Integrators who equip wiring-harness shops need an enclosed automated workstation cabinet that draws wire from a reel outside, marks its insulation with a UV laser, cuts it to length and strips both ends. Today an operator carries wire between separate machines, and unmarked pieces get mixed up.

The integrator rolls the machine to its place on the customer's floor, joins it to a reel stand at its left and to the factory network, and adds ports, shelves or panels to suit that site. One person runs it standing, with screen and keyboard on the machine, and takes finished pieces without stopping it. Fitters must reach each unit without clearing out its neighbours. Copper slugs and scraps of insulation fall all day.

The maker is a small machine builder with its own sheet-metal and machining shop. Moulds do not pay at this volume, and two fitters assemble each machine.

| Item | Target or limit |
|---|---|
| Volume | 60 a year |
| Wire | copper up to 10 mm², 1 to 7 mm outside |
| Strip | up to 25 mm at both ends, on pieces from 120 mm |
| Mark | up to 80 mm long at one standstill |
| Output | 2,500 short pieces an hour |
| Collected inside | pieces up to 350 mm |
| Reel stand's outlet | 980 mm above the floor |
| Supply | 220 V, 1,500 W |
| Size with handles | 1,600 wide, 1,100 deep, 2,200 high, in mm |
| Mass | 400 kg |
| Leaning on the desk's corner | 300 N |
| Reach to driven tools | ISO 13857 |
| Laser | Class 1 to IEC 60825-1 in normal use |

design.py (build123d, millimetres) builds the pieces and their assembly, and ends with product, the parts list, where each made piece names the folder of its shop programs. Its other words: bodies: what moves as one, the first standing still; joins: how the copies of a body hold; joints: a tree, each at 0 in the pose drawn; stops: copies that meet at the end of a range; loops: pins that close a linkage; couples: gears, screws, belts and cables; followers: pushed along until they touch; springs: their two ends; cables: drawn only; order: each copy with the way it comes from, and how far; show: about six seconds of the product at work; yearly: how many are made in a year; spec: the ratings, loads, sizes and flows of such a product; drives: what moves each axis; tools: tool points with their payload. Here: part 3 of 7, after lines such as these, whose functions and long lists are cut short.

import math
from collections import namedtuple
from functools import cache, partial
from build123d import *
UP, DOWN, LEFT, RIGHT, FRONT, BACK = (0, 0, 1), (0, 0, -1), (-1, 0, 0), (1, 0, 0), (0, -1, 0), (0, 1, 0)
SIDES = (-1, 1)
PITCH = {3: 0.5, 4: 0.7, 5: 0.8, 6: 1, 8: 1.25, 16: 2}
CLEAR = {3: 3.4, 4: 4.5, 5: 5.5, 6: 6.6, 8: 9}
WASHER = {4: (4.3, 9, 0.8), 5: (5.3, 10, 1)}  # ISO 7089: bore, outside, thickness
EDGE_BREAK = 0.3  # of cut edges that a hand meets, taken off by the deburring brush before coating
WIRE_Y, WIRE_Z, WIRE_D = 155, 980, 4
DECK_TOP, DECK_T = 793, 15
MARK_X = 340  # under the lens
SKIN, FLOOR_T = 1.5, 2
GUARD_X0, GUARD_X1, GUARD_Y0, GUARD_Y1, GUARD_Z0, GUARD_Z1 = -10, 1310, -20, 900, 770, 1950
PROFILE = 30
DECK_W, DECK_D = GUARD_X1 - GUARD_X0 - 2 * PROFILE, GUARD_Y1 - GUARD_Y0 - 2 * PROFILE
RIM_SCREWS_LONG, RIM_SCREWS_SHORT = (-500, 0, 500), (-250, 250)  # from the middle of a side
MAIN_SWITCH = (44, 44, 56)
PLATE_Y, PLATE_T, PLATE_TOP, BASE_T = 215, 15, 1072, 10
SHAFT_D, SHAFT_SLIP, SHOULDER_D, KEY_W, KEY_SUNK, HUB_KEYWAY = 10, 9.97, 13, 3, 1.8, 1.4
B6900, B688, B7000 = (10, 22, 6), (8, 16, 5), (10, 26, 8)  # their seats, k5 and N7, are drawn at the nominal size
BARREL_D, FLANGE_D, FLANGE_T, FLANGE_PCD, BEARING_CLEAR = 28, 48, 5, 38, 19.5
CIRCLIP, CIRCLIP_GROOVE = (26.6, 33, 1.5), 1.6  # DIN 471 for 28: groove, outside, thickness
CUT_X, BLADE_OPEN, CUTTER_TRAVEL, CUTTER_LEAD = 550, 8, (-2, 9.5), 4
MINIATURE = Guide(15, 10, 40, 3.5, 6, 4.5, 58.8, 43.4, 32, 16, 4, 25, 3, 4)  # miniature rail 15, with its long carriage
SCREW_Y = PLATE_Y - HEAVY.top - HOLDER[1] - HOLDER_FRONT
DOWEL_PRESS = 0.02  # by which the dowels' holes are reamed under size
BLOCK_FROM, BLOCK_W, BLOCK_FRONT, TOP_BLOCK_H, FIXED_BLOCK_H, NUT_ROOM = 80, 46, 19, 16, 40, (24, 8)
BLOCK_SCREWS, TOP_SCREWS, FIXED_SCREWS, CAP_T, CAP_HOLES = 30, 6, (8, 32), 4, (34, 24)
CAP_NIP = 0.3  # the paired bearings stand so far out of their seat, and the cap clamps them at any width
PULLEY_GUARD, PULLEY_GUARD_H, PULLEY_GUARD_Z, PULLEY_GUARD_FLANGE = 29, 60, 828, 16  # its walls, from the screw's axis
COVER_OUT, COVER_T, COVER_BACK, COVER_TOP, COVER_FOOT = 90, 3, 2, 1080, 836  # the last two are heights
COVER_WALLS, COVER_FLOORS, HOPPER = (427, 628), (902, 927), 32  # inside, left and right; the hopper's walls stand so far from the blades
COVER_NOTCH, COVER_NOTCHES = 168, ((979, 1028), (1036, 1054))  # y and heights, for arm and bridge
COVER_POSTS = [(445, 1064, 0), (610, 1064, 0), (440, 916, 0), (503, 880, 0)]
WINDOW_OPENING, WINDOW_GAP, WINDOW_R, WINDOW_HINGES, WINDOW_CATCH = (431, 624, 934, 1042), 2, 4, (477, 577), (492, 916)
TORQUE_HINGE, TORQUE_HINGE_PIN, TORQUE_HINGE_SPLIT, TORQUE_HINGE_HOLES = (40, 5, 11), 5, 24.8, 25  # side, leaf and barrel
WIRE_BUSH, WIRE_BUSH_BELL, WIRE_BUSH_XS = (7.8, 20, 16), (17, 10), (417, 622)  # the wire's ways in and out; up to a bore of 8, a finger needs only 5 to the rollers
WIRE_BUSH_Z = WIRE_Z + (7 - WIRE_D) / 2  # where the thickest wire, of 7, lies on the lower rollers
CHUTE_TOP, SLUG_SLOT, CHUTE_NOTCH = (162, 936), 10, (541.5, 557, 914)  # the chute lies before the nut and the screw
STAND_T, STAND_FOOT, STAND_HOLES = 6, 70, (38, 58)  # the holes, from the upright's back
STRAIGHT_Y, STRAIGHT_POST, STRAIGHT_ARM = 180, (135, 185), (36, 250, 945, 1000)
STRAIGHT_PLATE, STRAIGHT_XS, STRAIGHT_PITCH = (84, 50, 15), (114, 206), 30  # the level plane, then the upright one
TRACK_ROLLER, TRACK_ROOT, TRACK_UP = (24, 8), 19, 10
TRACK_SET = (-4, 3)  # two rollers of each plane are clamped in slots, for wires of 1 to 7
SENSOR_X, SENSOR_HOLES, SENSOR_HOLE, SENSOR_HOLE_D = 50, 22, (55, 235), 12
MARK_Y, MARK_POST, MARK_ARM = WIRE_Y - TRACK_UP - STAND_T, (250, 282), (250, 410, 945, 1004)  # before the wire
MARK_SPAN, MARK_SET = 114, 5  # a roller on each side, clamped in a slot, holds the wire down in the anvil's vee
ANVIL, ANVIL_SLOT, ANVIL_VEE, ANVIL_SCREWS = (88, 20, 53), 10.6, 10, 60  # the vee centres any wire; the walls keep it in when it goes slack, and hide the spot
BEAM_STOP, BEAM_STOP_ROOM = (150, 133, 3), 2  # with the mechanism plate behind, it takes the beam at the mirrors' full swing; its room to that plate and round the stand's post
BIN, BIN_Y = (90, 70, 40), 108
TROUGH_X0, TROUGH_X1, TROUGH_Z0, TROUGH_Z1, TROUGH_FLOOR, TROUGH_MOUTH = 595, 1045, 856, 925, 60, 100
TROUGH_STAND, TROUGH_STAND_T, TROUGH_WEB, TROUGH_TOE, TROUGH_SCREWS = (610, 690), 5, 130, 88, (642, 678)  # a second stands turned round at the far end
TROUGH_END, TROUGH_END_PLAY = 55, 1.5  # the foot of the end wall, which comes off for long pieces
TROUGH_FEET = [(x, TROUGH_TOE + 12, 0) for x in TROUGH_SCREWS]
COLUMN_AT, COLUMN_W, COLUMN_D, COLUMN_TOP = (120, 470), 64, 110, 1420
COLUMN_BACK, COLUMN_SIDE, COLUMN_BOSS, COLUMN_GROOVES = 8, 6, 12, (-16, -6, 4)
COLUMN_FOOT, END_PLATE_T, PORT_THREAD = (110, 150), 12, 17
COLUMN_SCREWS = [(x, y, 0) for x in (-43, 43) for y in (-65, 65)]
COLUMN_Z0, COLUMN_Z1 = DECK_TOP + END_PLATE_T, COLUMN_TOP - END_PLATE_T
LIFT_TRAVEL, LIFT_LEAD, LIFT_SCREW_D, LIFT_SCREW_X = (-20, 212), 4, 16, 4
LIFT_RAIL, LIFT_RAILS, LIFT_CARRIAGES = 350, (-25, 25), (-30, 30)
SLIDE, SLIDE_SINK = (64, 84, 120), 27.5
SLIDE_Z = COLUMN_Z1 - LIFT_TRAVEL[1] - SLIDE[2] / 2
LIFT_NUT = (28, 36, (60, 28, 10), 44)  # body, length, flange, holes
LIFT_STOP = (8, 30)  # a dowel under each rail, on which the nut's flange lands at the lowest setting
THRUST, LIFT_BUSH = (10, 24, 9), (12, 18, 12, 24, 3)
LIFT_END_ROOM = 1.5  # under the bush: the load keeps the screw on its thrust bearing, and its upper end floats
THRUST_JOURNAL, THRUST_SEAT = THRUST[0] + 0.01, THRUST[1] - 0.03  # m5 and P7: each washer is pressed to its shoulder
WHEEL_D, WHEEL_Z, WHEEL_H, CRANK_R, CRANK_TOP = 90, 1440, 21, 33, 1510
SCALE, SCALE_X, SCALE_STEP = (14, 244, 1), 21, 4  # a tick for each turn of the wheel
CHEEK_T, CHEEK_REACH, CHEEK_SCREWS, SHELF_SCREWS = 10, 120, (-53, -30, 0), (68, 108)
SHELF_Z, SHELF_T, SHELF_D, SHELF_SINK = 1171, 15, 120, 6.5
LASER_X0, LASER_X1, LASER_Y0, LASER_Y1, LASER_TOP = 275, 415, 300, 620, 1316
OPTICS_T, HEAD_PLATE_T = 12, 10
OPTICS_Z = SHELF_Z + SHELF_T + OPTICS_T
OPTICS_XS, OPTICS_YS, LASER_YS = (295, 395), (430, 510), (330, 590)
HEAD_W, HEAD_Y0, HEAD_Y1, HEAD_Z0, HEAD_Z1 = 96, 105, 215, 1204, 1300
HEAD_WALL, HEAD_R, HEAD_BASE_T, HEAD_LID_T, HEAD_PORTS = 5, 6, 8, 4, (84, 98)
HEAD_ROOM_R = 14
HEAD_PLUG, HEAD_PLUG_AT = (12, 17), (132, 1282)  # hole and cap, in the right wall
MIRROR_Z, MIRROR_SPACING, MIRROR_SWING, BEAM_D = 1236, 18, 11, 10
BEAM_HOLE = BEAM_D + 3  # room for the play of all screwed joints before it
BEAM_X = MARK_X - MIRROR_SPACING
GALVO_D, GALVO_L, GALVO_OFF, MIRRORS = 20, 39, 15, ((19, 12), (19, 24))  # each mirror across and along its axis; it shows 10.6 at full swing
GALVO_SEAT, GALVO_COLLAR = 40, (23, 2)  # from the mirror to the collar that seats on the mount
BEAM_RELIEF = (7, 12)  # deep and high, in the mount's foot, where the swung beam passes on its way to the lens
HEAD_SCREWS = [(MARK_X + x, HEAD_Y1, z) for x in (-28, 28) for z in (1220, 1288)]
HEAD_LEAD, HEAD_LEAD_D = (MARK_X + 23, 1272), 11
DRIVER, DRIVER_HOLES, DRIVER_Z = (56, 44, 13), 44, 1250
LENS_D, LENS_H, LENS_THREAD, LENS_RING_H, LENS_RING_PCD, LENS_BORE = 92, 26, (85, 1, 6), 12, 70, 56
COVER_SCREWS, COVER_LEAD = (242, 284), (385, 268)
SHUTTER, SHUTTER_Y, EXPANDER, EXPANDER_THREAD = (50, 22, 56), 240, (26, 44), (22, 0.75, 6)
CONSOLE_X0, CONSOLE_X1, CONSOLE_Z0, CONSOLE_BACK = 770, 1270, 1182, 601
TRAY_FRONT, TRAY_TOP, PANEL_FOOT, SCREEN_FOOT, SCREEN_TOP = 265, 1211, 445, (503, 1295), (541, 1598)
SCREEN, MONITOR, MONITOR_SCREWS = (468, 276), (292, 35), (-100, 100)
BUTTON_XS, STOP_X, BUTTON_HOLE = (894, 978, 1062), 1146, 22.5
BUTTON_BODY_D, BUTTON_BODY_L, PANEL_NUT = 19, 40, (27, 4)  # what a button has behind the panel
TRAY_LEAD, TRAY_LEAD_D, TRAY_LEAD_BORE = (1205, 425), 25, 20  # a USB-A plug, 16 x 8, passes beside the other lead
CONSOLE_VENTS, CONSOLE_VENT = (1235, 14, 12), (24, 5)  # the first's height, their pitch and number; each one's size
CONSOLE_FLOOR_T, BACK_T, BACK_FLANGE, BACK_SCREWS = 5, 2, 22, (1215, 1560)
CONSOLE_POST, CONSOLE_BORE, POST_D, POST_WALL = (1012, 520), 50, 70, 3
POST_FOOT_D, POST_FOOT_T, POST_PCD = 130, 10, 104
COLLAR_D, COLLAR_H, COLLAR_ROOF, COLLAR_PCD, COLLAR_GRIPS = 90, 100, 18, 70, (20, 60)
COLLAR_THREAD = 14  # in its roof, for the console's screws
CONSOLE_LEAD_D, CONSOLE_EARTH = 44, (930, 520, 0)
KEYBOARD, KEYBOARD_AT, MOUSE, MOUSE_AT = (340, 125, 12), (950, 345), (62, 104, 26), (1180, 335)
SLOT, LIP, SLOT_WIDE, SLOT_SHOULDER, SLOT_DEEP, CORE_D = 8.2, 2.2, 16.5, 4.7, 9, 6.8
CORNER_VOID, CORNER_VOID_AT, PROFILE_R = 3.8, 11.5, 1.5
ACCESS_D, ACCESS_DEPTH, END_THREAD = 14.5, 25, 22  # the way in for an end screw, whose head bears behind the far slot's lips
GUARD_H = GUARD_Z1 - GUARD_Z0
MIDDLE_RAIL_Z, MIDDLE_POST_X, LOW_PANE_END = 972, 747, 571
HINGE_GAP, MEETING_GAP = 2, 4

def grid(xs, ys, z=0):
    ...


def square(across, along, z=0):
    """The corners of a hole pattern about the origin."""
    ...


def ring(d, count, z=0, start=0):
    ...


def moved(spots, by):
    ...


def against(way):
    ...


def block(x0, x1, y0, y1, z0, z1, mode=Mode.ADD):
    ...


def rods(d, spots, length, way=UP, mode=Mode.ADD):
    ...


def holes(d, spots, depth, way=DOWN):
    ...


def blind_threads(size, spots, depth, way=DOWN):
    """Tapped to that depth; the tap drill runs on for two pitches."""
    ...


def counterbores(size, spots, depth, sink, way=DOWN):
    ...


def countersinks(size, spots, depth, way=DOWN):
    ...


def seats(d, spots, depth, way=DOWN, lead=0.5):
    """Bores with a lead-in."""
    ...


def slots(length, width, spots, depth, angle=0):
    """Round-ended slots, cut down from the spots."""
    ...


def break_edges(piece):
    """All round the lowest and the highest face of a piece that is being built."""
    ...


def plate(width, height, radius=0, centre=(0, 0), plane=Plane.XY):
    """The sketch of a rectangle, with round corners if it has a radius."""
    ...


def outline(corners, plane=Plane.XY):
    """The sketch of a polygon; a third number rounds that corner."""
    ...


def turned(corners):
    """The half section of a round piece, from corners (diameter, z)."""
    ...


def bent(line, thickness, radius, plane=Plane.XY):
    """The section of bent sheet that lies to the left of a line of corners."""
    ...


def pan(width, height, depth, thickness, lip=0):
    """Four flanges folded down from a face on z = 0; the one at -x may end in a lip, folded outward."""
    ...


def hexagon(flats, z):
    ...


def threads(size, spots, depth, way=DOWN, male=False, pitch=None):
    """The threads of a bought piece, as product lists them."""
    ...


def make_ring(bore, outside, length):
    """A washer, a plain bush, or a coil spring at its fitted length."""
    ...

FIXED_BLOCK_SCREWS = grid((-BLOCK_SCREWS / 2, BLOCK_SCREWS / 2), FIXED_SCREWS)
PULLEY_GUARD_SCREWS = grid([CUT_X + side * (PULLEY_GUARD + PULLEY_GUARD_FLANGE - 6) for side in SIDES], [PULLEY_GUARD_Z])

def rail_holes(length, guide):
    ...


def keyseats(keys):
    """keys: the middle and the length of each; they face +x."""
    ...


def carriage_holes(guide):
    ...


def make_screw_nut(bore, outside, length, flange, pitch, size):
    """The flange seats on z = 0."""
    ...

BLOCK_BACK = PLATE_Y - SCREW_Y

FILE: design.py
def make_fixed_block():
    corners = [(-BLOCK_W / 2, BLOCK_BACK), (-BLOCK_W / 2, -BLOCK_FRONT, 2), (BLOCK_W / 2, -BLOCK_FRONT, 2), (BLOCK_W / 2, BLOCK_BACK)]
    with BuildPart() as piece:
        extrude(outline(corners, Plane.XY.offset(CAP_NIP)), amount=FIXED_BLOCK_H - CAP_NIP)
        seats(B7000[1], [(0, 0, CAP_NIP)], 2 * B7000[2] - CAP_NIP, UP)
        holes(BEARING_CLEAR, [(0, 0, 0)], FIXED_BLOCK_H, UP)
        holes(NUT_ROOM[0], [(0, 0, FIXED_BLOCK_H)], NUT_ROOM[1])
        blind_threads(4, square(*CAP_HOLES, CAP_NIP), 10, UP)
        blind_threads(5, [(x, BLOCK_BACK, z) for x, z, _ in FIXED_BLOCK_SCREWS], 12, FRONT)
    return piece.part


def make_bearing_cap():
    with BuildPart() as cap:
        extrude(plate(BLOCK_W, 2 * BLOCK_FRONT, 3), amount=-CAP_T)
        Hole(BEARING_CLEAR / 2 + 1)
        holes(CLEAR[4], square(*CAP_HOLES), CAP_T)
    return cap.part


def make_pulley_guard():
    """One of two halves that keep fingers and slugs out of the cutter's belt; the plate's face is y = 0."""
    reach, front = PULLEY_GUARD + PULLEY_GUARD_FLANGE, SCREW_Y - PULLEY_GUARD - PLATE_Y
    with BuildPart() as guard:
        extrude(bent([(reach, 0), (PULLEY_GUARD, 0), (PULLEY_GUARD, front), (0, front)], SKIN, SKIN), amount=PULLEY_GUARD_H / 2, both=True)
        holes(CLEAR[4], [(PULLEY_GUARD_SCREWS[1][0] - CUT_X, 0, 0)], SKIN, FRONT)
    return guard.part


COVER_Y = PLATE_Y - COVER_OUT  # the inside of its face
WINDOW_HINGE_Z = WINDOW_OPENING[3] - WINDOW_GAP / 2
WINDOW_STRIKE = (WINDOW_CATCH[0], WINDOW_CATCH[1] + PROFILE + HINGE_GAP, 0)


def window_hinge_screws(side):
    """In the cover (1) or in the window (-1)."""
    half = TORQUE_HINGE_HOLES / 2
    return grid([x + u for x in WINDOW_HINGES for u in (-half, half)], [WINDOW_HINGE_Z + side * half])


def make_cover_face():
    """As the window: seen from the front, y is the height above the floor, and the inside is z = 0. Its top is folded back as the roof."""
    left, right, apron = COVER_WALLS[0] - 2 * SKIN, COVER_WALLS[1] + 2 * SKIN, COVER_POSTS[-1][0] - 12
    low, high, hopper, bend = COVER_FLOORS[0] - 2 * SKIN, COVER_FLOORS[1] - SKIN, CUT_X + HOPPER + 2 * SKIN, COVER_TOP - COVER_T
    x0, x1, z0, z1 = WINDOW_OPENING
    roof = [(bend - 1, COVER_T), (COVER_TOP + COVER_T, COVER_T), (COVER_TOP + COVER_T, COVER_BACK - COVER_OUT)]
    with BuildPart() as face:
        extrude(outline([(left, bend), (left, low, 2), (apron, low, 3), (apron, COVER_FOOT, 3), (hopper, COVER_FOOT, 3), (hopper, high, 3), (right, high, 2), (right, bend)]), amount=COVER_T)
        extrude(bent(roof[::-1], COVER_T, COVER_T, Plane.YZ.offset(left)), amount=right - left)
        extrude(plate(x1 - x0, z1 - z0, WINDOW_R, ((x0 + x1) / 2, (z0 + z1) / 2)), amount=COVER_T, mode=Mode.SUBTRACT)
        holes(CLEAR[5], COVER_POSTS + [(*WINDOW_CATCH, 0)], COVER_T, UP)
        holes(4, window_hinge_screws(1), COVER_T, UP)
    return face.part


def make_cover_side(side):
    """Wall, floor and one wall of the hopper, in the cabinet's coordinates; side: -1 at the left, 1 at the right."""
    wall, level, hopper = COVER_WALLS[side > 0], COVER_FLOORS[side > 0], CUT_X + side * HOPPER
    line = [(wall, COVER_TOP - COVER_T), (wall, level), (hopper, level), (hopper, COVER_FOOT)]
    with BuildPart() as sheet:
        extrude(bent(line[::side], SKIN, SKIN, Plane.XZ.offset(-COVER_Y)), amount=COVER_OUT - COVER_BACK, dir=BACK)
        for low, high in COVER_NOTCHES:
            block(wall - 2 * SKIN, wall + 2 * SKIN, COVER_NOTCH, PLATE_Y, low, high, Mode.SUBTRACT)
        holes(WIRE_BUSH[1] + 0.3, [(wall, WIRE_Y, WIRE_BUSH_Z)], SKIN, (side, 0, 0))
    return sheet.part


CHUTE_RUN = Vector(0, CHUTE_TOP[0] - COVER_Y - SLUG_SLOT, CHUTE_TOP[1] - COVER_FOOT)
CHUTE_PLACE = Plane((CUT_X, COVER_Y + SLUG_SLOT, COVER_FOOT), RIGHT, Vector(RIGHT).cross(CHUTE_RUN)).location


def make_slug_chute():
    """From the hopper's mouth up its slope; the lower blade works in its notch."""
    left, right, low = CHUTE_NOTCH
    length = round(CHUTE_RUN.length)
    with BuildPart() as chute:
        block(-HOPPER, HOPPER, 0, length, -SKIN, 0)
        block(left - CUT_X, right - CUT_X, length + low - CHUTE_TOP[1] - 1, length, -SKIN, 0, Mode.SUBTRACT)
    return chute.part


def make_wire_bush():
    """The wire runs toward +z."""
    (bore, outside, length), (mouth, deep) = WIRE_BUSH, WIRE_BUSH_BELL
    with BuildPart() as bush:
        revolve(turned([(mouth, 0), (outside, 0), (outside, length), (bore + 1, length), (bore, length - 0.5), (bore, deep)]))
    return bush.part


def make_roller_window():
    x0, x1, z0, z1 = WINDOW_OPENING
    with BuildPart() as window:
        extrude(plate(x1 - x0 - 2 * WINDOW_GAP, z1 - z0 - 2 * WINDOW_GAP, WINDOW_R - WINDOW_GAP, ((x0 + x1) / 2, (z0 + z1) / 2)), amount=COVER_T)
        holes(CLEAR[4], window_hinge_screws(-1), COVER_T, UP)
        holes(CLEAR[5], [WINDOW_STRIKE], COVER_T, UP)
    return window.part


def make_torque_hinge_leaf(side):
    """Open flat on z = 0, with its pin along x. side 1: the fixed leaf, with the longer barrel and the pin."""
    (length, thickness, barrel), half = TORQUE_HINGE, TORQUE_HINGE_HOLES / 2
    split, inner, axis = TORQUE_HINGE_SPLIT - length / 2, barrel / 2 + 0.3, [(-length / 2, 0, barrel / 2)]
    x0, x1 = (-length / 2, split) if side > 0 else (split + 0.2, length / 2)
    with BuildPart() as leaf:
        extrude(plate(length, length / 2 - inner, 2, (0, side * (length / 2 + inner) / 2)), amount=thickness)
        block(x0, x1, *sorted((0, side * (inner + 2))), 0, thickness)
        rods(barrel, [(x0, 0, barrel / 2)], x1 - x0, RIGHT)
        if side > 0:
            rods(TORQUE_HINGE_PIN, axis, length, RIGHT)
        else:
            holes(TORQUE_HINGE_PIN + 0.04, axis, length, RIGHT)
        countersinks(4, grid((-half, half), [side * half], thickness), thickness)
    return leaf.part


def make_circlip():
    groove, outside, thickness = CIRCLIP
    with BuildPart() as clip:
        rods(outside, [(0, 0, 0)], thickness)
        Hole(groove / 2)
        block(0, outside, -1.5, 1.5, 0, thickness, Mode.SUBTRACT)
    return clip.part


# ---------------------------------------------------------------- along the wire


def stand(y, post, arm):
    """A post with a foot folded forward, and an arm across its top; its front face lies at y, and z is the height above the floor."""
    x0, x1, z0, z1 = arm
    extrude(bent([(y + STAND_T - STAND_FOOT, DECK_TOP), (y + STAND_T, DECK_TOP), (y + STAND_T, z0 + 10)], STAND_T, STAND_T, Plane.YZ.offset(post[0])), amount=post[1] - post[0])
    block(x0, x1, y, y + STAND_T, z0, z1)
    holes(7, [(sum(post) / 2, y + STAND_T - v, DECK_TOP) for v in STAND_HOLES], STAND_T, UP)


TRACK_OFF = (TRACK_ROOT + WIRE_D) / 2
TRACK_AXES = [(STRAIGHT_PITCH * k / 2, TRACK_OFF if k % 2 else -TRACK_OFF, 0) for k in range(-2, 3)]
FIXED_AXES, SET_AXES = TRACK_AXES[::2], TRACK_AXES[1::2]
STRAIGHT_FACE = grid((-STRAIGHT_PITCH / 2, STRAIGHT_PITCH / 2), [-15], -STRAIGHT_PLATE[2])
STRAIGHT_EDGE = grid((-STRAIGHT_PITCH, STRAIGHT_PITCH), [STRAIGHT_PLATE[1] / 2], -STRAIGHT_PLATE[2] / 2)
STRAIGHT_SCREWS = ([(STRAIGHT_XS[0] + u, STRAIGHT_Y + STAND_T, WIRE_Z - TRACK_UP + w) for u, _, w in STRAIGHT_EDGE]
                   + [(STRAIGHT_XS[1] + u, STRAIGHT_Y + STAND_T, WIRE_Z + v) for u, v, _ in STRAIGHT_FACE])
SENSOR_SCREWS = [(SENSOR_X, STRAIGHT_Y + STAND_T, WIRE_Z + side * SENSOR_HOLES / 2) for side in SIDES]


def make_straightener_stand():
    with BuildPart() as piece:
        stand(STRAIGHT_Y, STRAIGHT_POST, STRAIGHT_ARM)
        block(STRAIGHT_XS[1] - STRAIGHT_PITCH, STRAIGHT_ARM[1], STRAIGHT_Y, STRAIGHT_Y + STAND_T, WIRE_Z - 2, STRAIGHT_ARM[3], Mode.SUBTRACT)  # room for the rollers' nuts
        holes(CLEAR[5], STRAIGHT_SCREWS + SENSOR_SCREWS, STAND_T, FRONT)
    return piece.part


def make_straightener_plate():
    """The wire runs along x above its face, z = 0. It is screwed on by its back or by its edge."""
    length, width, thickness = STRAIGHT_PLATE
    with BuildPart() as piece:
        extrude(plate(length, width, 3), amount=-thickness)
        holes(5, FIXED_AXES + moved(STRAIGHT_FACE, (0, 0, thickness)), thickness)
        slots(TRACK_SET[1] - TRACK_SET[0] + CLEAR[5], CLEAR[5], moved(SET_AXES, (0, sum(TRACK_SET) / 2, 0)), thickness, 90)
        blind_threads(5, STRAIGHT_EDGE, 13, FRONT)
    return piece.part


TRACK_TOP = TRACK_UP + TRACK_ROLLER[1] / 2 + 0.5


def make_track_hub():
    low = TRACK_UP - TRACK_ROLLER[1] / 2
    with BuildPart() as hub:
        revolve(turned([(5.1, 0), (12, 0), (12, low - 0.1), (10, low - 0.1), (10, TRACK_TOP - 0.4), (11, TRACK_TOP - 0.4), (11, TRACK_TOP), (5.1, TRACK_TOP)]))
    return hub.part


def make_track_roller():
    d, width = TRACK_ROLLER
    low, high = TRACK_UP - width / 2, TRACK_UP + width / 2
    with BuildPart() as roller:
        revolve(turned([(10.1, low), (d, low), (d, low + 0.7), (TRACK_ROOT, TRACK_UP - 1), (TRACK_ROOT, TRACK_UP + 1), (d, high - 0.7), (d, high), (10.1, high)]))
    return roller.part


SENSOR_THREADS = [(0, STRAIGHT_Y - WIRE_Y, side * SENSOR_HOLES / 2) for side in SIDES]


def make_wire_sensor():
    """The wire runs along x."""
    with BuildPart() as sensor:
        extrude(outline([(STRAIGHT_Y - WIRE_Y, -17), (STRAIGHT_Y - WIRE_Y, 17), (-15, 17, 12), (-15, -17, 12)], Plane.YZ), amount=9, both=True)
        holes(10, [(9, 0, 0)], 18, LEFT)
        holes(5, SENSOR_THREADS, 12, FRONT)
    return sensor.part


MARK_AXES = [(MARK_X + side * MARK_SPAN / 2, MARK_Y + STAND_T, WIRE_Z + TRACK_OFF) for side in SIDES]
ANVIL_FOOT, VEE_ROOT = MARK_ARM[2], WIRE_Z - WIRE_D / math.sqrt(2)
ANVIL_HOLES = [(MARK_X + side * ANVIL_SCREWS / 2, MARK_Y + STAND_T, ANVIL_FOOT + 20) for side in SIDES]
BEAM_STOP_SCREWS = grid((MARK_X - 15, MARK_X + 15), [WIRE_Y], ANVIL_FOOT)


def make_marking_stand():
    with BuildPart() as piece:
        stand(MARK_Y, MARK_POST, MARK_ARM)
        holes(CLEAR[5], ANVIL_HOLES, STAND_T, FRONT)
        with BuildSketch(Plane.XZ.offset(-MARK_Y)), Locations(*[(x, z) for x, _, z in MARK_AXES]):
            SlotOverall(2 * MARK_SET + STAND_T, STAND_T, rotation=90)
        extrude(amount=-STAND_T, mode=Mode.SUBTRACT)
    return piece.part


def make_marking_anvil():
    """In the cabinet's coordinates."""
    length, depth, height = ANVIL
    lip, top, slot, vee = VEE_ROOT + ANVIL_VEE / 2, ANVIL_FOOT + height, ANVIL_SLOT / 2, ANVIL_VEE / 2
    half = [(vee, lip), (slot, lip), (slot, top)]
    groove = [(WIRE_Y, VEE_ROOT)] + [(WIRE_Y + y, z) for y, z in half] + [(WIRE_Y - y, z) for y, z in half[::-1]]
    with BuildPart() as anvil:
        block(MARK_X - length / 2, MARK_X + length / 2, WIRE_Y - depth / 2, WIRE_Y + depth / 2, ANVIL_FOOT, top)
        extrude(outline(groove, Plane.YZ.offset(MARK_X)), amount=length, both=True, mode=Mode.SUBTRACT)
        blind_threads(5, ANVIL_HOLES, 12, BACK)
        blind_threads(4, BEAM_STOP_SCREWS, 10, UP)
    return anvil.part


def make_beam_stop():
    width, depth, thickness = BEAM_STOP
    with BuildPart() as piece:
        extrude(plate(width, depth, 6, (MARK_X, PLATE_Y - BEAM_STOP_ROOM - depth / 2), Plane.XY.offset(ANVIL_FOOT)), amount=-thickness)
        notch = (MARK_POST[1] - MARK_POST[0] + 2 * BEAM_STOP_ROOM, STAND_T + 2 * BEAM_STOP_ROOM)
        extrude(plate(*notch, BEAM_STOP_ROOM, (sum(MARK_POST) / 2, MARK_Y + STAND_T / 2), Plane.XY.offset(ANVIL_FOOT)), amount=-thickness, mode=Mode.SUBTRACT)
        holes(CLEAR[4], BEAM_STOP_SCREWS, thickness)
    return piece.part


def make_slug_bin():
    with BuildPart() as tray:
        pan(*BIN, 1)
    return tray.part


TROUGH_HOLES = grid(TROUGH_SCREWS, [WIRE_Y], TROUGH_Z0)
FAR_STAND = Pos(TROUGH_X0 + TROUGH_X1, 2 * WIRE_Y) * Rot(0, 0, 180)


def on_both_stands(spots):
    return spots + [tuple((FAR_STAND * Pos(spot)).position) for spot in spots]

def make_trough_blank():
    with BuildPart() as trough:
        line = [(WIRE_Y - TROUGH_MOUTH / 2, TROUGH_Z1), (WIRE_Y - TROUGH_FLOOR / 2, TROUGH_Z0), (WIRE_Y + TROUGH_FLOOR / 2, TROUGH_Z0), (WIRE_Y + TROUGH_MOUTH / 2, TROUGH_Z1)]
        extrude(bent(line, SKIN, SKIN, Plane.YZ.offset(TROUGH_X0)), amount=TROUGH_X1 - TROUGH_X0)
        holes(6, on_both_stands(TROUGH_HOLES), SKIN, UP)
    return trough.part


def make_trough():
    """Hands reach into it: the edges of both ends and both rims are broken."""
    with BuildPart() as trough:
        add(make_trough_blank())
        ends, rims = trough.faces().filter_by(Axis.X), trough.faces().sort_by(Axis.Z)[-2:]
        chamfer([edge for edge in (ends + rims).edges() if not math.isclose(edge.length, SKIN)], EDGE_BREAK)
    return trough.part


TROUGH_END_SCREW = on_both_stands(TROUGH_HOLES)[2]


def make_trough_end():
    """Its foot lies under the trough's last screw."""
    low, wall = TROUGH_Z0 + SKIN, TROUGH_X1 - 2
    bend, floor_half, mouth_half = low + 2 * SKIN, TROUGH_FLOOR / 2 - SKIN - TROUGH_END_PLAY, TROUGH_MOUTH / 2 - SKIN - TROUGH_END_PLAY
    with BuildPart() as end:
        extrude(bent([(wall - TROUGH_END, low), (wall, low), (wall, bend + 1)], SKIN, SKIN, Plane.XZ.offset(-WIRE_Y)), amount=floor_half, both=True)
        half = [(floor_half, bend + 1), (mouth_half, TROUGH_Z1)]
        extrude(outline([(WIRE_Y + y, z) for y, z in half] + [(WIRE_Y - y, z) for y, z in half[::-1]], Plane.YZ.offset(wall)), amount=-SKIN)
        holes(6, moved([TROUGH_END_SCREW], (0, 0, SKIN)), SKIN, UP)
    return end.part


def make_trough_stand():
    thickness, under = TROUGH_STAND_T, TROUGH_Z0 - TROUGH_STAND_T
    with BuildPart() as piece:
        line = [(TROUGH_TOE, DECK_TOP), (TROUGH_WEB, DECK_TOP), (TROUGH_WEB, under), (WIRE_Y + TROUGH_FLOOR / 2 - 4, under)]
        extrude(bent(line, thickness, thickness, Plane.YZ.offset(TROUGH_STAND[0])), amount=TROUGH_STAND[1] - TROUGH_STAND[0])
        holes(7, moved(TROUGH_FEET, (0, 0, DECK_TOP)), thickness, UP)
        holes(5, TROUGH_HOLES, thickness)
    return piece.part


# ---------------------------------------------------------------- lifting column, laser and scan head


def column_corners():
    x, y = COLUMN_W / 2, COLUMN_D / 2
    grooves = [corner for g in COLUMN_GROOVES for corner in ((g - 1.5, y), (g - 1.5, y - 1.5), (g + 1.5, y - 1.5), (g + 1.5, y))]
    boss, wall = y - COLUMN_BOSS, y - COLUMN_SIDE
    half = [(-x, y, 2), *grooves, (x, y, 2), (x, boss, 0.5), (x - COLUMN_BOSS, boss, 2), (x - COLUMN_BOSS, wall, 2), (COLUMN_BOSS - x, wall, 2), (COLUMN_BOSS - x, boss, 2), (COLUMN_BACK - x, boss, 0.5)]
    return half + [(u, -v, *r) for u, v, *r in half[::-1]]


COLUMN_PORTS = square(COLUMN_W - COLUMN_BOSS, COLUMN_D - COLUMN_BOSS)
RAIL_FACE = COLUMN_BACK - COLUMN_W / 2
LIFT_RAIL_Z = COLUMN_Z1 - 1 - LIFT_RAIL / 2
LIFT_RAIL_SCREWS = [(RAIL_FACE, y, LIFT_RAIL_Z + z) for y in LIFT_RAILS for z in rail_holes(LIFT_RAIL, MINIATURE)]
LIFT_STOPS = grid([-COLUMN_W / 2], LIFT_RAILS, SLIDE_Z - SLIDE[2] / 2 - LIFT_NUT[2][2] + LIFT_TRAVEL[0] - LIFT_STOP[0] / 2)
LIFT_AXIS = [(LIFT_SCREW_X, 0, 0)]


def make_column():
    with BuildPart() as column:
        extrude(outline(column_corners(), Plane.XY.offset(COLUMN_Z0)), amount=COLUMN_Z1 - COLUMN_Z0)
        holes(6 - PITCH[6], moved(COLUMN_PORTS, (0, 0, COLUMN_Z1)), COLUMN_Z1 - COLUMN_Z0)
        holes(6, moved(COLUMN_PORTS, (0, 0, COLUMN_Z1)), PORT_THREAD)
        holes(6, moved(COLUMN_PORTS, (0, 0, COLUMN_Z0)), PORT_THREAD, UP)
        holes(3, LIFT_RAIL_SCREWS, COLUMN_BACK, LEFT)
        holes(LIFT_STOP[0] - DOWEL_PRESS, LIFT_STOPS, COLUMN_BACK, RIGHT)
    return column.part


def make_column_foot():
    """As the cap: its top is z = 0."""
    with BuildPart() as foot:
        extrude(plate(*COLUMN_FOOT, 6), amount=-END_PLATE_T)
        holes(CLEAR[8], COLUMN_SCREWS, END_PLATE_T)
        counterbores(6, moved(COLUMN_PORTS, (0, 0, -END_PLATE_T)), END_PLATE_T, 6.5, UP)
        seats(THRUST_SEAT, LIFT_AXIS, 3)
        holes(THRUST[0] + 2, LIFT_AXIS, END_PLATE_T)
    return foot.part


def make_column_cap():
    with BuildPart() as cap:
        extrude(plate(COLUMN_W + 2, COLUMN_D + 2, 3), amount=-END_PLATE_T)
        counterbores(6, COLUMN_PORTS, END_PLATE_T, 6.5)
        holes(LIFT_BUSH[1], LIFT_AXIS, END_PLATE_T)
        holes(LIFT_BUSH[3] + 1, moved(LIFT_AXIS, (0, 0, -END_PLATE_T)), LIFT_BUSH[4], UP)
        seats(LIFT_BUSH[1], moved(LIFT_AXIS, (0, 0, LIFT_BUSH[4] - END_PLATE_T)), 1, UP)
    return cap.part


SCALE_TICKS = [(k * SCALE_STEP, 10 if k % 5 == 0 else 5) for k in range(LIFT_TRAVEL[0] // SCALE_STEP, LIFT_TRAVEL[1] // SCALE_STEP + 1)]


def make_height_scale():
    width, length, thickness = SCALE
    with BuildPart() as strip:
        extrude(plate(width, length, 1, (0, sum(LIFT_TRAVEL) / 2)), amount=thickness)
        with BuildSketch(Plane.XY.offset(thickness)):
            for y, tick in SCALE_TICKS:
                with Locations((width / 2 - 1 - tick / 2, y)):
                    Rectangle(tick, 0.15)
        extrude(amount=-0.3, mode=Mode.SUBTRACT)
    return strip.part


THRUST_Z = COLUMN_Z0 - 3
WHEEL_SEAT = COLUMN_TOP + 3
WHEEL_KEY = (WHEEL_SEAT + 12, 16)
WHEEL_FLOOR = WHEEL_SEAT + 24
LIFT_SCREW_TOP = [(0, 0, WHEEL_FLOOR - 0.5)]


def make_lift_screw():
    shoulder, neck, top, journal = THRUST_Z + THRUST[2], COLUMN_Z1 - LIFT_END_ROOM, LIFT_SCREW_TOP[0][2], LIFT_BUSH[0] - 0.04
    with BuildPart() as screw:
        revolve(turned([(0, THRUST_Z - 4), (THRUST_JOURNAL - 1, THRUST_Z - 4), (THRUST_JOURNAL, THRUST_Z - 3.5), (THRUST_JOURNAL, shoulder), (LIFT_SCREW_D, shoulder), (LIFT_SCREW_D, neck),
                        (journal, neck), (journal, WHEEL_SEAT), (SHAFT_SLIP, WHEEL_SEAT), (SHAFT_SLIP, top - 0.5), (SHAFT_SLIP - 1, top), (0, top)]))
        keyseats([WHEEL_KEY])
        holes(4, LIFT_SCREW_TOP, 11)
    return screw.part


def make_lift_nut():
    return make_screw_nut(LIFT_SCREW_D, *LIFT_NUT, 5)


def make_thrust_washer(shaft):
    """The shaft's washer, or the housing's with the balls."""
    bore, outside, height = THRUST
    with BuildPart() as washer:
        if shaft:
            revolve(turned([(bore, height - 2.5), (outside - 0.4, height - 2.5), (outside - 0.4, height), (bore, height)]))
        else:
            revolve(turned([(bore + 0.2, 0), (outside, 0), (outside, 3), (outside - 3, 3), (outside - 3, height - 2.5), (bore + 3, height - 2.5), (bore + 3, 3), (bore + 0.2, 3)]))
    return washer.part


def make_handwheel():
    """z is the height above the floor."""
    top = WHEEL_Z + WHEEL_H
    with BuildPart() as wheel:
        revolve(turned([(SHAFT_D, WHEEL_SEAT), (28, WHEEL_SEAT), (36, WHEEL_Z), (WHEEL_D, WHEEL_Z, 4), (WHEEL_D, top, 4), (48, top), (40, WHEEL_FLOOR), (SHAFT_D, WHEEL_FLOOR)]))
        block(0, SHAFT_D / 2 + HUB_KEYWAY, -KEY_W / 2, KEY_W / 2, WHEEL_SEAT, WHEEL_FLOOR, Mode.SUBTRACT)
        with Locations((CRANK_R, 0, top)):
            Cone(7, 9, CRANK_TOP - top, align=(Align.CENTER, Align.CENTER, Align.MIN))
        fillet(wheel.edges().group_by(Axis.Z)[-1], 4)
    return wheel.part


SLIDE_X0 = RAIL_FACE + MINIATURE.top
SLIDE_X1 = SLIDE_X0 + SLIDE[0]
SLIDE_SCREWS = [(SLIDE_X1, y + v, SLIDE_Z + z + w) for y in LIFT_RAILS for z in LIFT_CARRIAGES for v, w, _ in carriage_holes(MINIATURE)]
LIFT_NUT_SCREWS = [(LIFT_SCREW_X, side * LIFT_NUT[3] / 2, SLIDE_Z - SLIDE[2] / 2) for side in SIDES]
CHEEK_HOLES = [(SLIDE_X1 - 10, SLIDE_Z + z) for z in CHEEK_SCREWS]


def make_lift_slide():
    _, width, height = SLIDE
    with BuildPart() as slide:
        block(SLIDE_X0, SLIDE_X1, -width / 2, width / 2, SLIDE_Z - height / 2, SLIDE_Z + height / 2)
        holes(LIFT_SCREW_D + 2, [(LIFT_SCREW_X, 0, SLIDE_Z + height / 2)], height)
        counterbores(3, SLIDE_SCREWS, SLIDE[0], SLIDE_SINK, LEFT)
        blind_threads(5, LIFT_NUT_SCREWS, 12, UP)
        for side in SIDES:
            blind_threads(5, [(x, side * width / 2, z) for x, z in CHEEK_HOLES], 12, (0, -side, 0))
    return slide.part


def make_lift_cheek():
    """x as on the column; y is the height above the floor."""
    x0, low = SLIDE_X1 - 20, SLIDE_Z - SLIDE[2] / 2
    with BuildPart() as cheek:
        extrude(outline([(x0, low), (SLIDE_X1 + 2, low), (CHEEK_REACH, SHELF_Z - 24), (CHEEK_REACH, SHELF_Z), (x0, SHELF_Z)]), amount=CHEEK_T / 2, both=True)
        holes(CLEAR[5], [(x, z, CHEEK_T / 2) for x, z in CHEEK_HOLES], CHEEK_T)
        blind_threads(5, grid(SHELF_SCREWS, [SHELF_Z]), 13, FRONT)
    return cheek.part


SHELF_HOLES = grid([COLUMN_AT[0] + x for x in SHELF_SCREWS], [COLUMN_AT[1] + side * (SLIDE[1] + CHEEK_T) / 2 for side in SIDES], SHELF_Z + SHELF_T)
OPTICS_HOLES = grid(OPTICS_XS, OPTICS_YS, SHELF_Z)


def make_laser_shelf():
    with BuildPart() as shelf:
        block(COLUMN_AT[0] + SLIDE_X1 + 0.5, LASER_X1, COLUMN_AT[1] - SHELF_D / 2, COLUMN_AT[1] + SHELF_D / 2, SHELF_Z, SHELF_Z + SHELF_T)
        counterbores(5, SHELF_HOLES, SHELF_T, SHELF_SINK)
        counterbores(6, OPTICS_HOLES, SHELF_T, SHELF_SINK, UP)
    return shelf.part


LASER_FEET = grid(OPTICS_XS, LASER_YS, OPTICS_Z)
HEAD_PLATE_FEET = grid(OPTICS_XS, [HEAD_Y1 + HEAD_PLATE_T / 2], OPTICS_Z)
SHUTTER_FEET = grid((BEAM_X - 17, BEAM_X + 17), [SHUTTER_Y], OPTICS_Z)
OPTICS_FEET = LASER_FEET + HEAD_PLATE_FEET + SHUTTER_FEET


def cover_screws(x):
    return grid([x], COVER_SCREWS, OPTICS_Z - OPTICS_T / 2)


def make_optical_plate():
    with BuildPart() as piece:
        block(LASER_X0, LASER_X1, HEAD_Y1 - 2, LASER_Y1, OPTICS_Z - OPTICS_T, OPTICS_Z)
        counterbores(5, moved(OPTICS_FEET, (0, 0, -OPTICS_T)), OPTICS_T, 5.5, UP)
        holes(6, moved(OPTICS_HOLES, (0, 0, SHELF_T)), OPTICS_T, UP)
        blind_threads(4, cover_screws(LASER_X0), 11, RIGHT)
        blind_threads(4, cover_screws(LASER_X1), 11, LEFT)
    return piece.part


LASER_PORTS = [(x, LASER_Y1 + 14, OPTICS_Z + 45) for x in (300, 322, 344, 366, 388)]  # water in, water out, power, control, interlock


def make_laser():
    with BuildPart() as laser:
        block(LASER_X0, LASER_X1, LASER_Y0, LASER_Y1, OPTICS_Z, LASER_TOP)
        chamfer(laser.edges().filter_by(Axis.Y).group_by(Axis.Z)[-1], 4)
        for x in (LASER_X0, LASER_X1 - 1):  # the lid's seam
            block(x, x + 1, LASER_Y0, LASER_Y1, LASER_TOP - 12, LASER_TOP - 10.5, Mode.SUBTRACT)
        rods(14, LASER_PORTS, 14, FRONT)
        holes(EXPANDER_THREAD[0], [(BEAM_X, LASER_Y0, MIRROR_Z)], 8, BACK)
        holes(5, LASER_FEET, 12, UP)
    return laser.part


def make_beam_expander():
    d, length = EXPANDER
    size, _, thread = EXPANDER_THREAD
    with BuildPart() as expander:
        revolve(turned([(0, 1 - thread), (12, 1 - thread), (12, -thread), (size, -thread), (size, 0), (d, 0), (d, 16), (d + 3, 16), (d + 3, 28), (d, 28), (d, length), (18, length), (18, length - 2), (0, length - 2)]))
    return expander.part


def make_shutter():
    """It stands open; its flap, which falls shut without power, is not drawn"""
    width, depth, height = SHUTTER
    with BuildPart() as shutter:
        block(BEAM_X - width / 2, BEAM_X + width / 2, SHUTTER_Y - depth / 2, SHUTTER_Y + depth / 2, OPTICS_Z, OPTICS_Z + height)
        rods(12, [(BEAM_X, SHUTTER_Y, OPTICS_Z + height)], 22)  # the pilot laser
        holes(14, [(BEAM_X, SHUTTER_Y + depth / 2, MIRROR_Z)], depth, FRONT)
        holes(5, SHUTTER_FEET, 12, UP)
    return shutter.part


def make_head_plate():
    back = HEAD_Y1 + HEAD_PLATE_T
    with BuildPart() as piece:
        extrude(outline([(LASER_X0, OPTICS_Z), (LASER_X1, OPTICS_Z), (LASER_X1, LASER_TOP, 3), (LASER_X0, LASER_TOP, 3)], Plane.XZ.offset(-back)), amount=HEAD_PLATE_T)
        holes(16, [(BEAM_X, back, MIRROR_Z)], HEAD_PLATE_T, FRONT)
        holes(HEAD_LEAD_D, [(HEAD_LEAD[0], back, HEAD_LEAD[1])], HEAD_PLATE_T, FRONT)
        holes(CLEAR[4], HEAD_SCREWS, HEAD_PLATE_T, BACK)
        blind_threads(5, HEAD_PLATE_FEET, 12, UP)
    return piece.part


def make_beam_cover():
    low, top = OPTICS_Z - OPTICS_T, LASER_TOP + 0.5
    with BuildPart() as cover:
        extrude(bent([(LASER_X0, low), (LASER_X0, top), (LASER_X1, top), (LASER_X1, low)], SKIN, SKIN, Plane.XZ.offset(0.5 - LASER_Y0)), amount=LASER_Y0 - HEAD_Y1 - 0.5)
        holes(5, cover_screws(LASER_X0 - SKIN), LASER_X1 - LASER_X0 + 2 * SKIN, RIGHT)
        holes(20, [(*COVER_LEAD, top)], SKIN, UP)
    return cover.part


HEAD_D, HEAD_CENTRE = HEAD_Y1 - HEAD_Y0, (MARK_X, (HEAD_Y0 + HEAD_Y1) / 2)
HEAD_FLOOR, HEAD_ROOF = HEAD_Z0 + HEAD_BASE_T, HEAD_Z1 - HEAD_LID_T
HEAD_CORNERS = moved(square(*HEAD_PORTS), (*HEAD_CENTRE, 0))
DRIVER_PLACES = [((MARK_X, HEAD_Y0 + HEAD_WALL, DRIVER_Z), BACK, LEFT), ((MARK_X + HEAD_W / 2 - HEAD_WALL, HEAD_CENTRE[1], DRIVER_Z), LEFT, FRONT)]
DRIVER_THREADS = grid((-DRIVER_HOLES / 2, DRIVER_HOLES / 2), [0])
MOUNT_FEET = grid((BEAM_X - 8, MARK_X + 8), [WIRE_Y + 33], HEAD_FLOOR)
LENS_RING_SCREWS = ring(LENS_RING_PCD, 4, start=45)


def driver_screws(origin, inward, along):
    return [tuple(o + u * a - HEAD_WALL * w for o, a, w in zip(origin, along, inward)) for u, _, _ in DRIVER_THREADS]


PLUG_SPOT = (MARK_X + HEAD_W / 2, *HEAD_PLUG_AT)


def make_scan_housing():
    height = HEAD_ROOF - HEAD_FLOOR
    with BuildPart() as housing:
        extrude(plate(HEAD_W, HEAD_D, HEAD_R, HEAD_CENTRE, Plane.XY.offset(HEAD_FLOOR)), amount=height)
        extrude(plate(HEAD_W - 2 * HEAD_WALL, HEAD_D - 2 * HEAD_WALL, HEAD_ROOM_R, HEAD_CENTRE, Plane.XY.offset(HEAD_FLOOR)), amount=height, mode=Mode.SUBTRACT)
        blind_threads(4, moved(HEAD_CORNERS, (0, 0, HEAD_ROOF)), 11)
        blind_threads(4, moved(HEAD_CORNERS, (0, 0, HEAD_FLOOR)), 11, UP)
        for d, spots in ((BEAM_HOLE + 1, [(BEAM_X, HEAD_Y1, MIRROR_Z)]), (HEAD_LEAD_D, [(HEAD_LEAD[0], HEAD_Y1, HEAD_LEAD[1])]), (4, HEAD_SCREWS)):
            holes(d, spots, HEAD_WALL + 1, FRONT)
        holes(HEAD_PLUG[0], [PLUG_SPOT], HEAD_WALL, LEFT)
        for origin, inward, along in DRIVER_PLACES:
            countersinks(3, driver_screws(origin, inward, along), HEAD_WALL, inward)
    return housing.part


def make_head_plug():
    """Shuts the hole through which the drivers are trimmed; its cap seats on z = 0."""
    hole, cap = HEAD_PLUG
    with BuildPart() as plug:
        revolve(turned([(0, -HEAD_WALL - 2), (hole - 1, -HEAD_WALL - 2), (hole + 1.5, -HEAD_WALL), (hole, -HEAD_WALL), (hole, 0), (cap, 0), (cap, 2, 1), (0, 2)]))
    return plug.part


def make_scan_base():
    with BuildPart() as base:
        extrude(plate(HEAD_W, HEAD_D, HEAD_R, HEAD_CENTRE, Plane.XY.offset(HEAD_Z0)), amount=HEAD_BASE_T)
        holes(LENS_BORE, [(MARK_X, WIRE_Y, HEAD_FLOOR)], HEAD_BASE_T)
        countersinks(4, moved(HEAD_CORNERS, (0, 0, HEAD_Z0)) + moved(MOUNT_FEET, (0, 0, -HEAD_BASE_T)), HEAD_BASE_T, UP)
        holes(3, moved(LENS_RING_SCREWS, (MARK_X, WIRE_Y, HEAD_FLOOR)), HEAD_BASE_T)
    return base.part


def make_scan_lid():
    with BuildPart() as lid:
        extrude(plate(HEAD_W, HEAD_D, HEAD_R, HEAD_CENTRE, Plane.XY.offset(HEAD_ROOF)), amount=HEAD_LID_T)
        countersinks(4, moved(HEAD_CORNERS, (0, 0, HEAD_Z1)), HEAD_LID_T)
    return lid.part


GALVO_FACE = GALVO_OFF + 2
GALVO_GRIP = GALVO_FACE + 11
GALVO_SCREWS = [((BEAM_X, WIRE_Y - 16, MIRROR_Z + GALVO_GRIP), FRONT), ((MARK_X + 16, WIRE_Y + GALVO_GRIP, MIRROR_Z), RIGHT)]


def make_galvo_mount():
    """Holds the two motors square to each other; the beam comes in beside the second.
    Each is turned to 45 degrees against a pilot beam before the housing goes on; the marking card trims what is left."""
    near, far, roof, top = WIRE_Y + GALVO_FACE, WIRE_Y + GALVO_SEAT, MIRROR_Z + GALVO_FACE, MIRROR_Z + GALVO_SEAT
    with BuildPart() as mount:
        extrude(outline([(near, HEAD_FLOOR), (far, HEAD_FLOOR), (far, top), (WIRE_Y - 16, top), (WIRE_Y - 16, roof), (near, roof)], Plane.YZ.offset(BEAM_X - 16)), amount=MIRROR_SPACING + 32)
        block(BEAM_X - 16, MARK_X + 16, near, near + BEAM_RELIEF[0], HEAD_FLOOR, HEAD_FLOOR + BEAM_RELIEF[1], Mode.SUBTRACT)
        seats(GALVO_D, [(BEAM_X, WIRE_Y, top)], top - roof)
        seats(GALVO_D, [(MARK_X, far, MIRROR_Z)], far - near, FRONT)
        holes(BEAM_HOLE, [(BEAM_X, far, MIRROR_Z)], far - near, FRONT)
        for spot, way in GALVO_SCREWS:
            holes(4, [spot], 16, against(way))
        blind_threads(4, MOUNT_FEET, 10, UP)
    return mount.part


def make_galvo_case():
    """As its rotor: the mirror's middle is the origin, and the motor lies along +z."""
    with BuildPart() as case:
        rods(GALVO_COLLAR[0], [(0, 0, GALVO_SEAT)], GALVO_COLLAR[1])
        holes(7.2, [(0, 0, GALVO_SEAT)], GALVO_COLLAR[1], UP)
        revolve(turned([(3.1, GALVO_OFF), (GALVO_D - 1, GALVO_OFF), (GALVO_D - 0.02, GALVO_OFF + 0.5), (GALVO_D - 0.02, GALVO_OFF + GALVO_L), (0, GALVO_OFF + GALVO_L),
                        (0, GALVO_OFF + 32.1), (7.2, GALVO_OFF + 32.1), (7.2, GALVO_OFF + 5.9), (3.1, GALVO_OFF + 5.9)]))
    return case.part


def make_galvo_mirror(across, along):
    with BuildPart() as rotor:
        revolve(turned([(0, along / 2 - 1), (5, along / 2 - 1), (5, along / 2 + 2), (3, along / 2 + 2), (3, GALVO_OFF + 6), (7, GALVO_OFF + 6), (7, GALVO_OFF + 32), (0, GALVO_OFF + 32)]))
        extrude(plate(across, along, 3, plane=Plane.XZ), amount=0.7, both=True)
    return rotor.part


def make_galvo_driver():
    """A board on its heat-sink bracket."""
    width, height, deep = DRIVER
    with BuildPart() as driver:
        block(-width / 2, width / 2, -height / 2, height / 2, 0, 5)
        block(2 - width / 2, width / 2 - 2, 2 - height / 2, height / 2 - 2, 5, 6.6)
        block(-8, 8, height / 2 - 10, height / 2 - 3, 6.6, deep)
        rods(8, grid((-16, 16), [-10], 6.6), 6)
        block(-6, 6, -8, 4, 6.6, 8.5)
        holes(3, DRIVER_THREADS, 5, UP)
    return driver.part


def make_lens_ring():
    """Seats on z = 0 and hangs below; its thread is the lens standard M85 x 1."""
    size, _, length = LENS_THREAD
    low, relief = -LENS_RING_H, -LENS_RING_H + length + 0.5
    with BuildPart() as piece:
        revolve(turned([(LENS_BORE, 0), (HEAD_W, 0), (HEAD_W, low + 0.5), (HEAD_W - 1, low), (size, low), (size, relief), (size + 0.6, relief), (size + 0.6, -3), (LENS_BORE, -3)]))
        countersinks(3, moved(LENS_RING_SCREWS, (0, 0, -3)), 3, UP)
    return piece.part


def make_lens():
    size, _, length = LENS_THREAD
    with BuildPart() as lens:
        revolve(turned([(0, length - 2), (50, length - 2), (50, length), (size, length), (size, 0), (LENS_D, 0), (LENS_D, -LENS_H, 2), (78, -LENS_H), (76, 3 - LENS_H), (0, 3 - LENS_H)]))
    return lens.part


# ---------------------------------------------------------------- console

CONSOLE_X, CONSOLE_INSIDE = (CONSOLE_X0 + CONSOLE_X1) / 2, CONSOLE_X1 - CONSOLE_X0 - 2 * SKIN
CONSOLE_LINE = [(CONSOLE_BACK, SCREEN_TOP[1]), SCREEN_TOP, SCREEN_FOOT, (PANEL_FOOT, TRAY_TOP), (TRAY_FRONT, TRAY_TOP), (TRAY_FRONT, CONSOLE_Z0)]
SHIMMED = CONSOLE_INSIDE / 2 - WASHER[4][2]  # half the width of monitor and back; shim washers fill what the welded case leaves


def slope(top, foot):
    """The middle of a sloping face of the console, with z pointing out."""
    return Plane((CONSOLE_X, (top[0] + foot[0]) / 2, (top[1] + foot[1]) / 2), RIGHT, (0, foot[1] - top[1], top[0] - foot[0]))


SCREEN_FACE, PANEL_FACE = slope(*CONSOLE_LINE[1:3]), slope(*CONSOLE_LINE[2:4])
MONITOR_THREADS = {side: grid([side * SHIMMED], MONITOR_SCREWS, -SKIN - MONITOR[1] / 2) for side in SIDES}
CONSOLE_SIDE_SCREWS = [tuple(SCREEN_FACE.from_local_coords(spot))[1:] for spot in MONITOR_THREADS[1]] + [(CONSOLE_BACK - BACK_FLANGE + 8, z) for z in BACK_SCREWS]


def make_console_shell():
    with BuildPart() as shell:
        extrude(bent(CONSOLE_LINE, SKIN, SKIN, Plane.YZ.offset(CONSOLE_X0 + SKIN)), amount=CONSOLE_INSIDE)
        extrude(plate(*SCREEN, 2, plane=SCREEN_FACE), amount=-SKIN, mode=Mode.SUBTRACT)
        holes(BUTTON_HOLE, [PANEL_FACE.from_local_coords((x - CONSOLE_X, 0, 0)) for x in (*BUTTON_XS, STOP_X)], SKIN, -PANEL_FACE.z_dir)
        holes(TRAY_LEAD_D, [(*TRAY_LEAD, TRAY_TOP)], SKIN)
    return shell.part


def make_console_side():
    """x and y are the cabinet's y and z."""
    back, top, foot, knee, lip, toe = CONSOLE_LINE
    first, pitch, count = CONSOLE_VENTS
    with BuildPart() as side:
        extrude(outline([back, (*top, 2 * SKIN), foot, knee, (*lip, 2 * SKIN), toe, (CONSOLE_BACK, CONSOLE_Z0)]), amount=SKIN)
        holes(5, [(*spot, SKIN) for spot in CONSOLE_SIDE_SCREWS], SKIN)
        slots(*CONSOLE_VENT, grid([CONSOLE_BACK - 38], [first + k * pitch for k in range(count)], SKIN), SKIN)
    return side.part


COLLAR_SCREWS = ring(COLLAR_PCD, 4, start=45)


def make_console_floor():
    with BuildPart() as sheet:
        block(CONSOLE_X0 + SKIN, CONSOLE_X1 - SKIN, TRAY_FRONT + SKIN, CONSOLE_BACK, 0, CONSOLE_FLOOR_T)
        holes(CONSOLE_LEAD_D, [(*CONSOLE_POST, 0)], CONSOLE_FLOOR_T, UP)
        holes(4, [CONSOLE_EARTH], CONSOLE_FLOOR_T, UP)
        holes(7, moved(COLLAR_SCREWS, (*CONSOLE_POST, 0)), CONSOLE_FLOOR_T, UP)
    return sheet.part


def make_console_back():
    half, low, high = SHIMMED, CONSOLE_Z0 + CONSOLE_FLOOR_T + 0.5, SCREEN_TOP[1] - SKIN - 0.5
    line = [(CONSOLE_X + half, CONSOLE_BACK - BACK_FLANGE), (CONSOLE_X + half, CONSOLE_BACK), (CONSOLE_X - half, CONSOLE_BACK), (CONSOLE_X - half, CONSOLE_BACK - BACK_FLANGE)]
    with BuildPart() as cover:
        extrude(bent(line, BACK_T, BACK_T, Plane.XY.offset(low)), amount=high - low)
        holes(CLEAR[4], [(CONSOLE_X - half, y, z) for y, z in CONSOLE_SIDE_SCREWS[2:]], 2 * half, RIGHT)
    return cover.part


POST_Z0, POST_Z1 = DECK_TOP + POST_FOOT_T, CONSOLE_Z0 - COLLAR_ROOF


def make_console_post():
    return make_ring(POST_D - 2 * POST_WALL, POST_D, POST_Z1 - POST_Z0)


def make_post_foot():
    with BuildPart() as foot:
        rods(POST_FOOT_D, [(0, 0, 0)], POST_FOOT_T)
        Hole(CONSOLE_BORE / 2)
        holes(7, ring(POST_PCD, 4), POST_FOOT_T, UP)
    return foot.part


def make_post_collar():
    """Its top is z = 0."""
    bore = POST_D + 0.5
    with BuildPart() as collar:
        revolve(turned([(CONSOLE_BORE, 0), (COLLAR_D, 0), (COLLAR_D, 3 - COLLAR_H), (COLLAR_D - 6, -COLLAR_H), (bore + 2, -COLLAR_H), (bore, 1 - COLLAR_H), (bore, -COLLAR_ROOF), (CONSOLE_BORE, -COLLAR_ROOF)]))
        blind_threads(6, COLLAR_SCREWS, COLLAR_THREAD)
        holes(8, [(0, COLLAR_D / 2, z - COLLAR_H) for z in COLLAR_GRIPS], COLLAR_D / 4, FRONT)
    return collar.part


MONITOR_PORTS = [(x, 20 - MONITOR[0] / 2, -SKIN - MONITOR[1] + 10) for x in (-110, -80)]  # power and video


def make_monitor():
    """In the coordinates of the console's face."""
    half, (height, depth) = SHIMMED, MONITOR
    with BuildPart() as monitor:
        block(-half, half, -height / 2, height / 2, -SKIN - depth, -SKIN)
        block(-130, -60, -height / 2, 20 - height / 2, -SKIN - depth, -SKIN - depth + 20, Mode.SUBTRACT)  # the sockets' bay
        for side, spots in MONITOR_THREADS.items():
            holes(4, spots, 10, (-side, 0, 0))
    return monitor.part


PANEL_THREAD = (22, 1.5, 12)


def make_panel_head(*face):
    """What a switch for a 22 mm hole shows before the panel, whose face is z = 0; face: its half section."""
    size, _, length = PANEL_THREAD
    with BuildPart() as head:
        revolve(turned([(0, -length), (size, -length), (size, 0), *face]))
    return head.part


def make_panel_device(*face):
    """A head with its contacts in a barrel behind it. A button's plunger is drawn as one with it"""
    with BuildPart() as device:
        add(make_panel_head(*face))
        rods(BUTTON_BODY_D, [(0, 0, 0)], BUTTON_BODY_L, DOWN)
    return device.part


def make_push_button():
    return make_panel_device((30, 0), (30, 7, 2), (23, 7), (23, 5), (21, 5), (21, 9, 1), (0, 9))


def make_stop_button():
    return make_panel_device((30, 0), (30, 9), (20, 9), (20, 16), (40, 16), (40, 26, 6), (0, 29))


def make_panel_nut():
    across, height = PANEL_NUT
    with BuildPart() as nut:
        extrude(hexagon(across, -SKIN), amount=-height)
        Hole(PANEL_THREAD[0] / 2)
    return nut.part


def make_switch_body():
    """Screws onto its handle from behind the panel."""
    (size, _, length), (width, height, depth) = PANEL_THREAD, MAIN_SWITCH
    with BuildPart() as contacts:
        rods(30, [(0, 0, -SKIN)], length + 1, DOWN)
        block(-width / 2, width / 2, -height / 2, height / 2, -depth, -length - 2)
        holes(size, [(0, 0, -SKIN)], length - SKIN + 0.5)
    return contacts.part


def panel_threads(male, depth=PANEL_THREAD[2] - SKIN + 0.5):
    size, pitch, length = PANEL_THREAD
    return threads(size, [(0, 0, 0 if male else -SKIN)], length if male else depth, male=male, pitch=pitch)


def make_keyboard():
    width, depth, height = KEYBOARD
    with BuildPart() as keyboard:
        extrude(plate(width, depth, 6), amount=height)
        with BuildSketch(Plane.XY.offset(height)):
            with Locations((0, 10)), GridLocations(19, 19, 17, 5):
                Rectangle(16, 16)
            with Locations((-20, -47)):
                Rectangle(130, 16)
        extrude(amount=5)
    return keyboard.part


def make_mouse():
    width, length, height = MOUSE
    with BuildPart() as mouse:
        for z, full, shift in ((0, 0.95, 0), (0.3, 1, 0), (0.7, 0.85, -3), (1, 0.35, -10)):
            with BuildSketch(Plane.XY.offset(z * height)), Locations((0, shift)):
                Ellipse(full * width / 2, full * length / 2)
        loft()
    return mouse.part


# ---------------------------------------------------------------- guard


def profile_corners():
    half, wide = PROFILE / 2, SLOT_WIDE / 2
    slot = [(half, SLOT / 2), (half - LIP, SLOT / 2), (half - LIP, wide), (half - SLOT_SHOULDER, wide), (half - SLOT_DEEP, wide - SLOT_DEEP + SLOT_SHOULDER)]
    side = [(x, -y) for x, y in slot] + slot[::-1] + [(half, half, PROFILE_R)]
    return [(x * c - y * s, x * s + y * c, *r) for c, s in ((1, 0), (0, 1), (-1, 0), (0, -1)) for x, y, *r in side]


PROFILE_VOIDS = [(0, 0, CORE_D)] + [(x, y, CORNER_VOID) for x, y, _ in square(2 * CORNER_VOID_AT, 2 * CORNER_VOID_AT)]


@cache
def profile_section():
    with BuildSketch() as section:
        add(outline(profile_corners()))
        for x, y, d in PROFILE_VOIDS:
            with Locations((x, y)):
                Circle(d / 2, mode=Mode.SUBTRACT)
    return section.sketch


def access_mouth(z, way):
    return (-way[0] * PROFILE / 2, -way[1] * PROFILE / 2, z)


def make_profile(length, tapped=False, access=(), through=()):
    """Along z from 0. access: (z, the way to the rail that is screwed on there); through: z of the holes along x.
    Tapped ends butt against another profile; the others lie open, and have their edges broken."""
    with BuildPart() as bar:
        extrude(profile_section(), amount=length)
        if tapped:
            holes(8, [(0, 0, 0)], END_THREAD, UP)
            holes(8, [(0, 0, length)], END_THREAD)
        else:
            break_edges(bar)
        for z, way in access:
            seats(ACCESS_D, [access_mouth(z, way)], ACCESS_DEPTH, way, EDGE_BREAK)
        if through:
            holes(CLEAR[8], [access_mouth(z, RIGHT) for z in through], PROFILE, RIGHT)
    return bar.part


def at_ends(length, *ways):
    return [(z, way) for z in (PROFILE / 2, length - PROFILE / 2) for way in ways]


POST_ACCESS = at_ends(GUARD_H, RIGHT, BACK)
LEFT_POST_ACCESS, RIGHT_POST_ACCESS = (POST_ACCESS + [(MIDDLE_RAIL_Z - GUARD_Z0, way)] for way in (RIGHT, BACK))
FRONT_RAIL_ACCESS = [(MIDDLE_POST_X - GUARD_X0 - PROFILE, RIGHT)]
LONG_RIM, SHORT_RIM = [DECK_W / 2 + x for x in RIM_SCREWS_LONG], [DECK_D / 2 + y for y in RIM_SCREWS_SHORT]
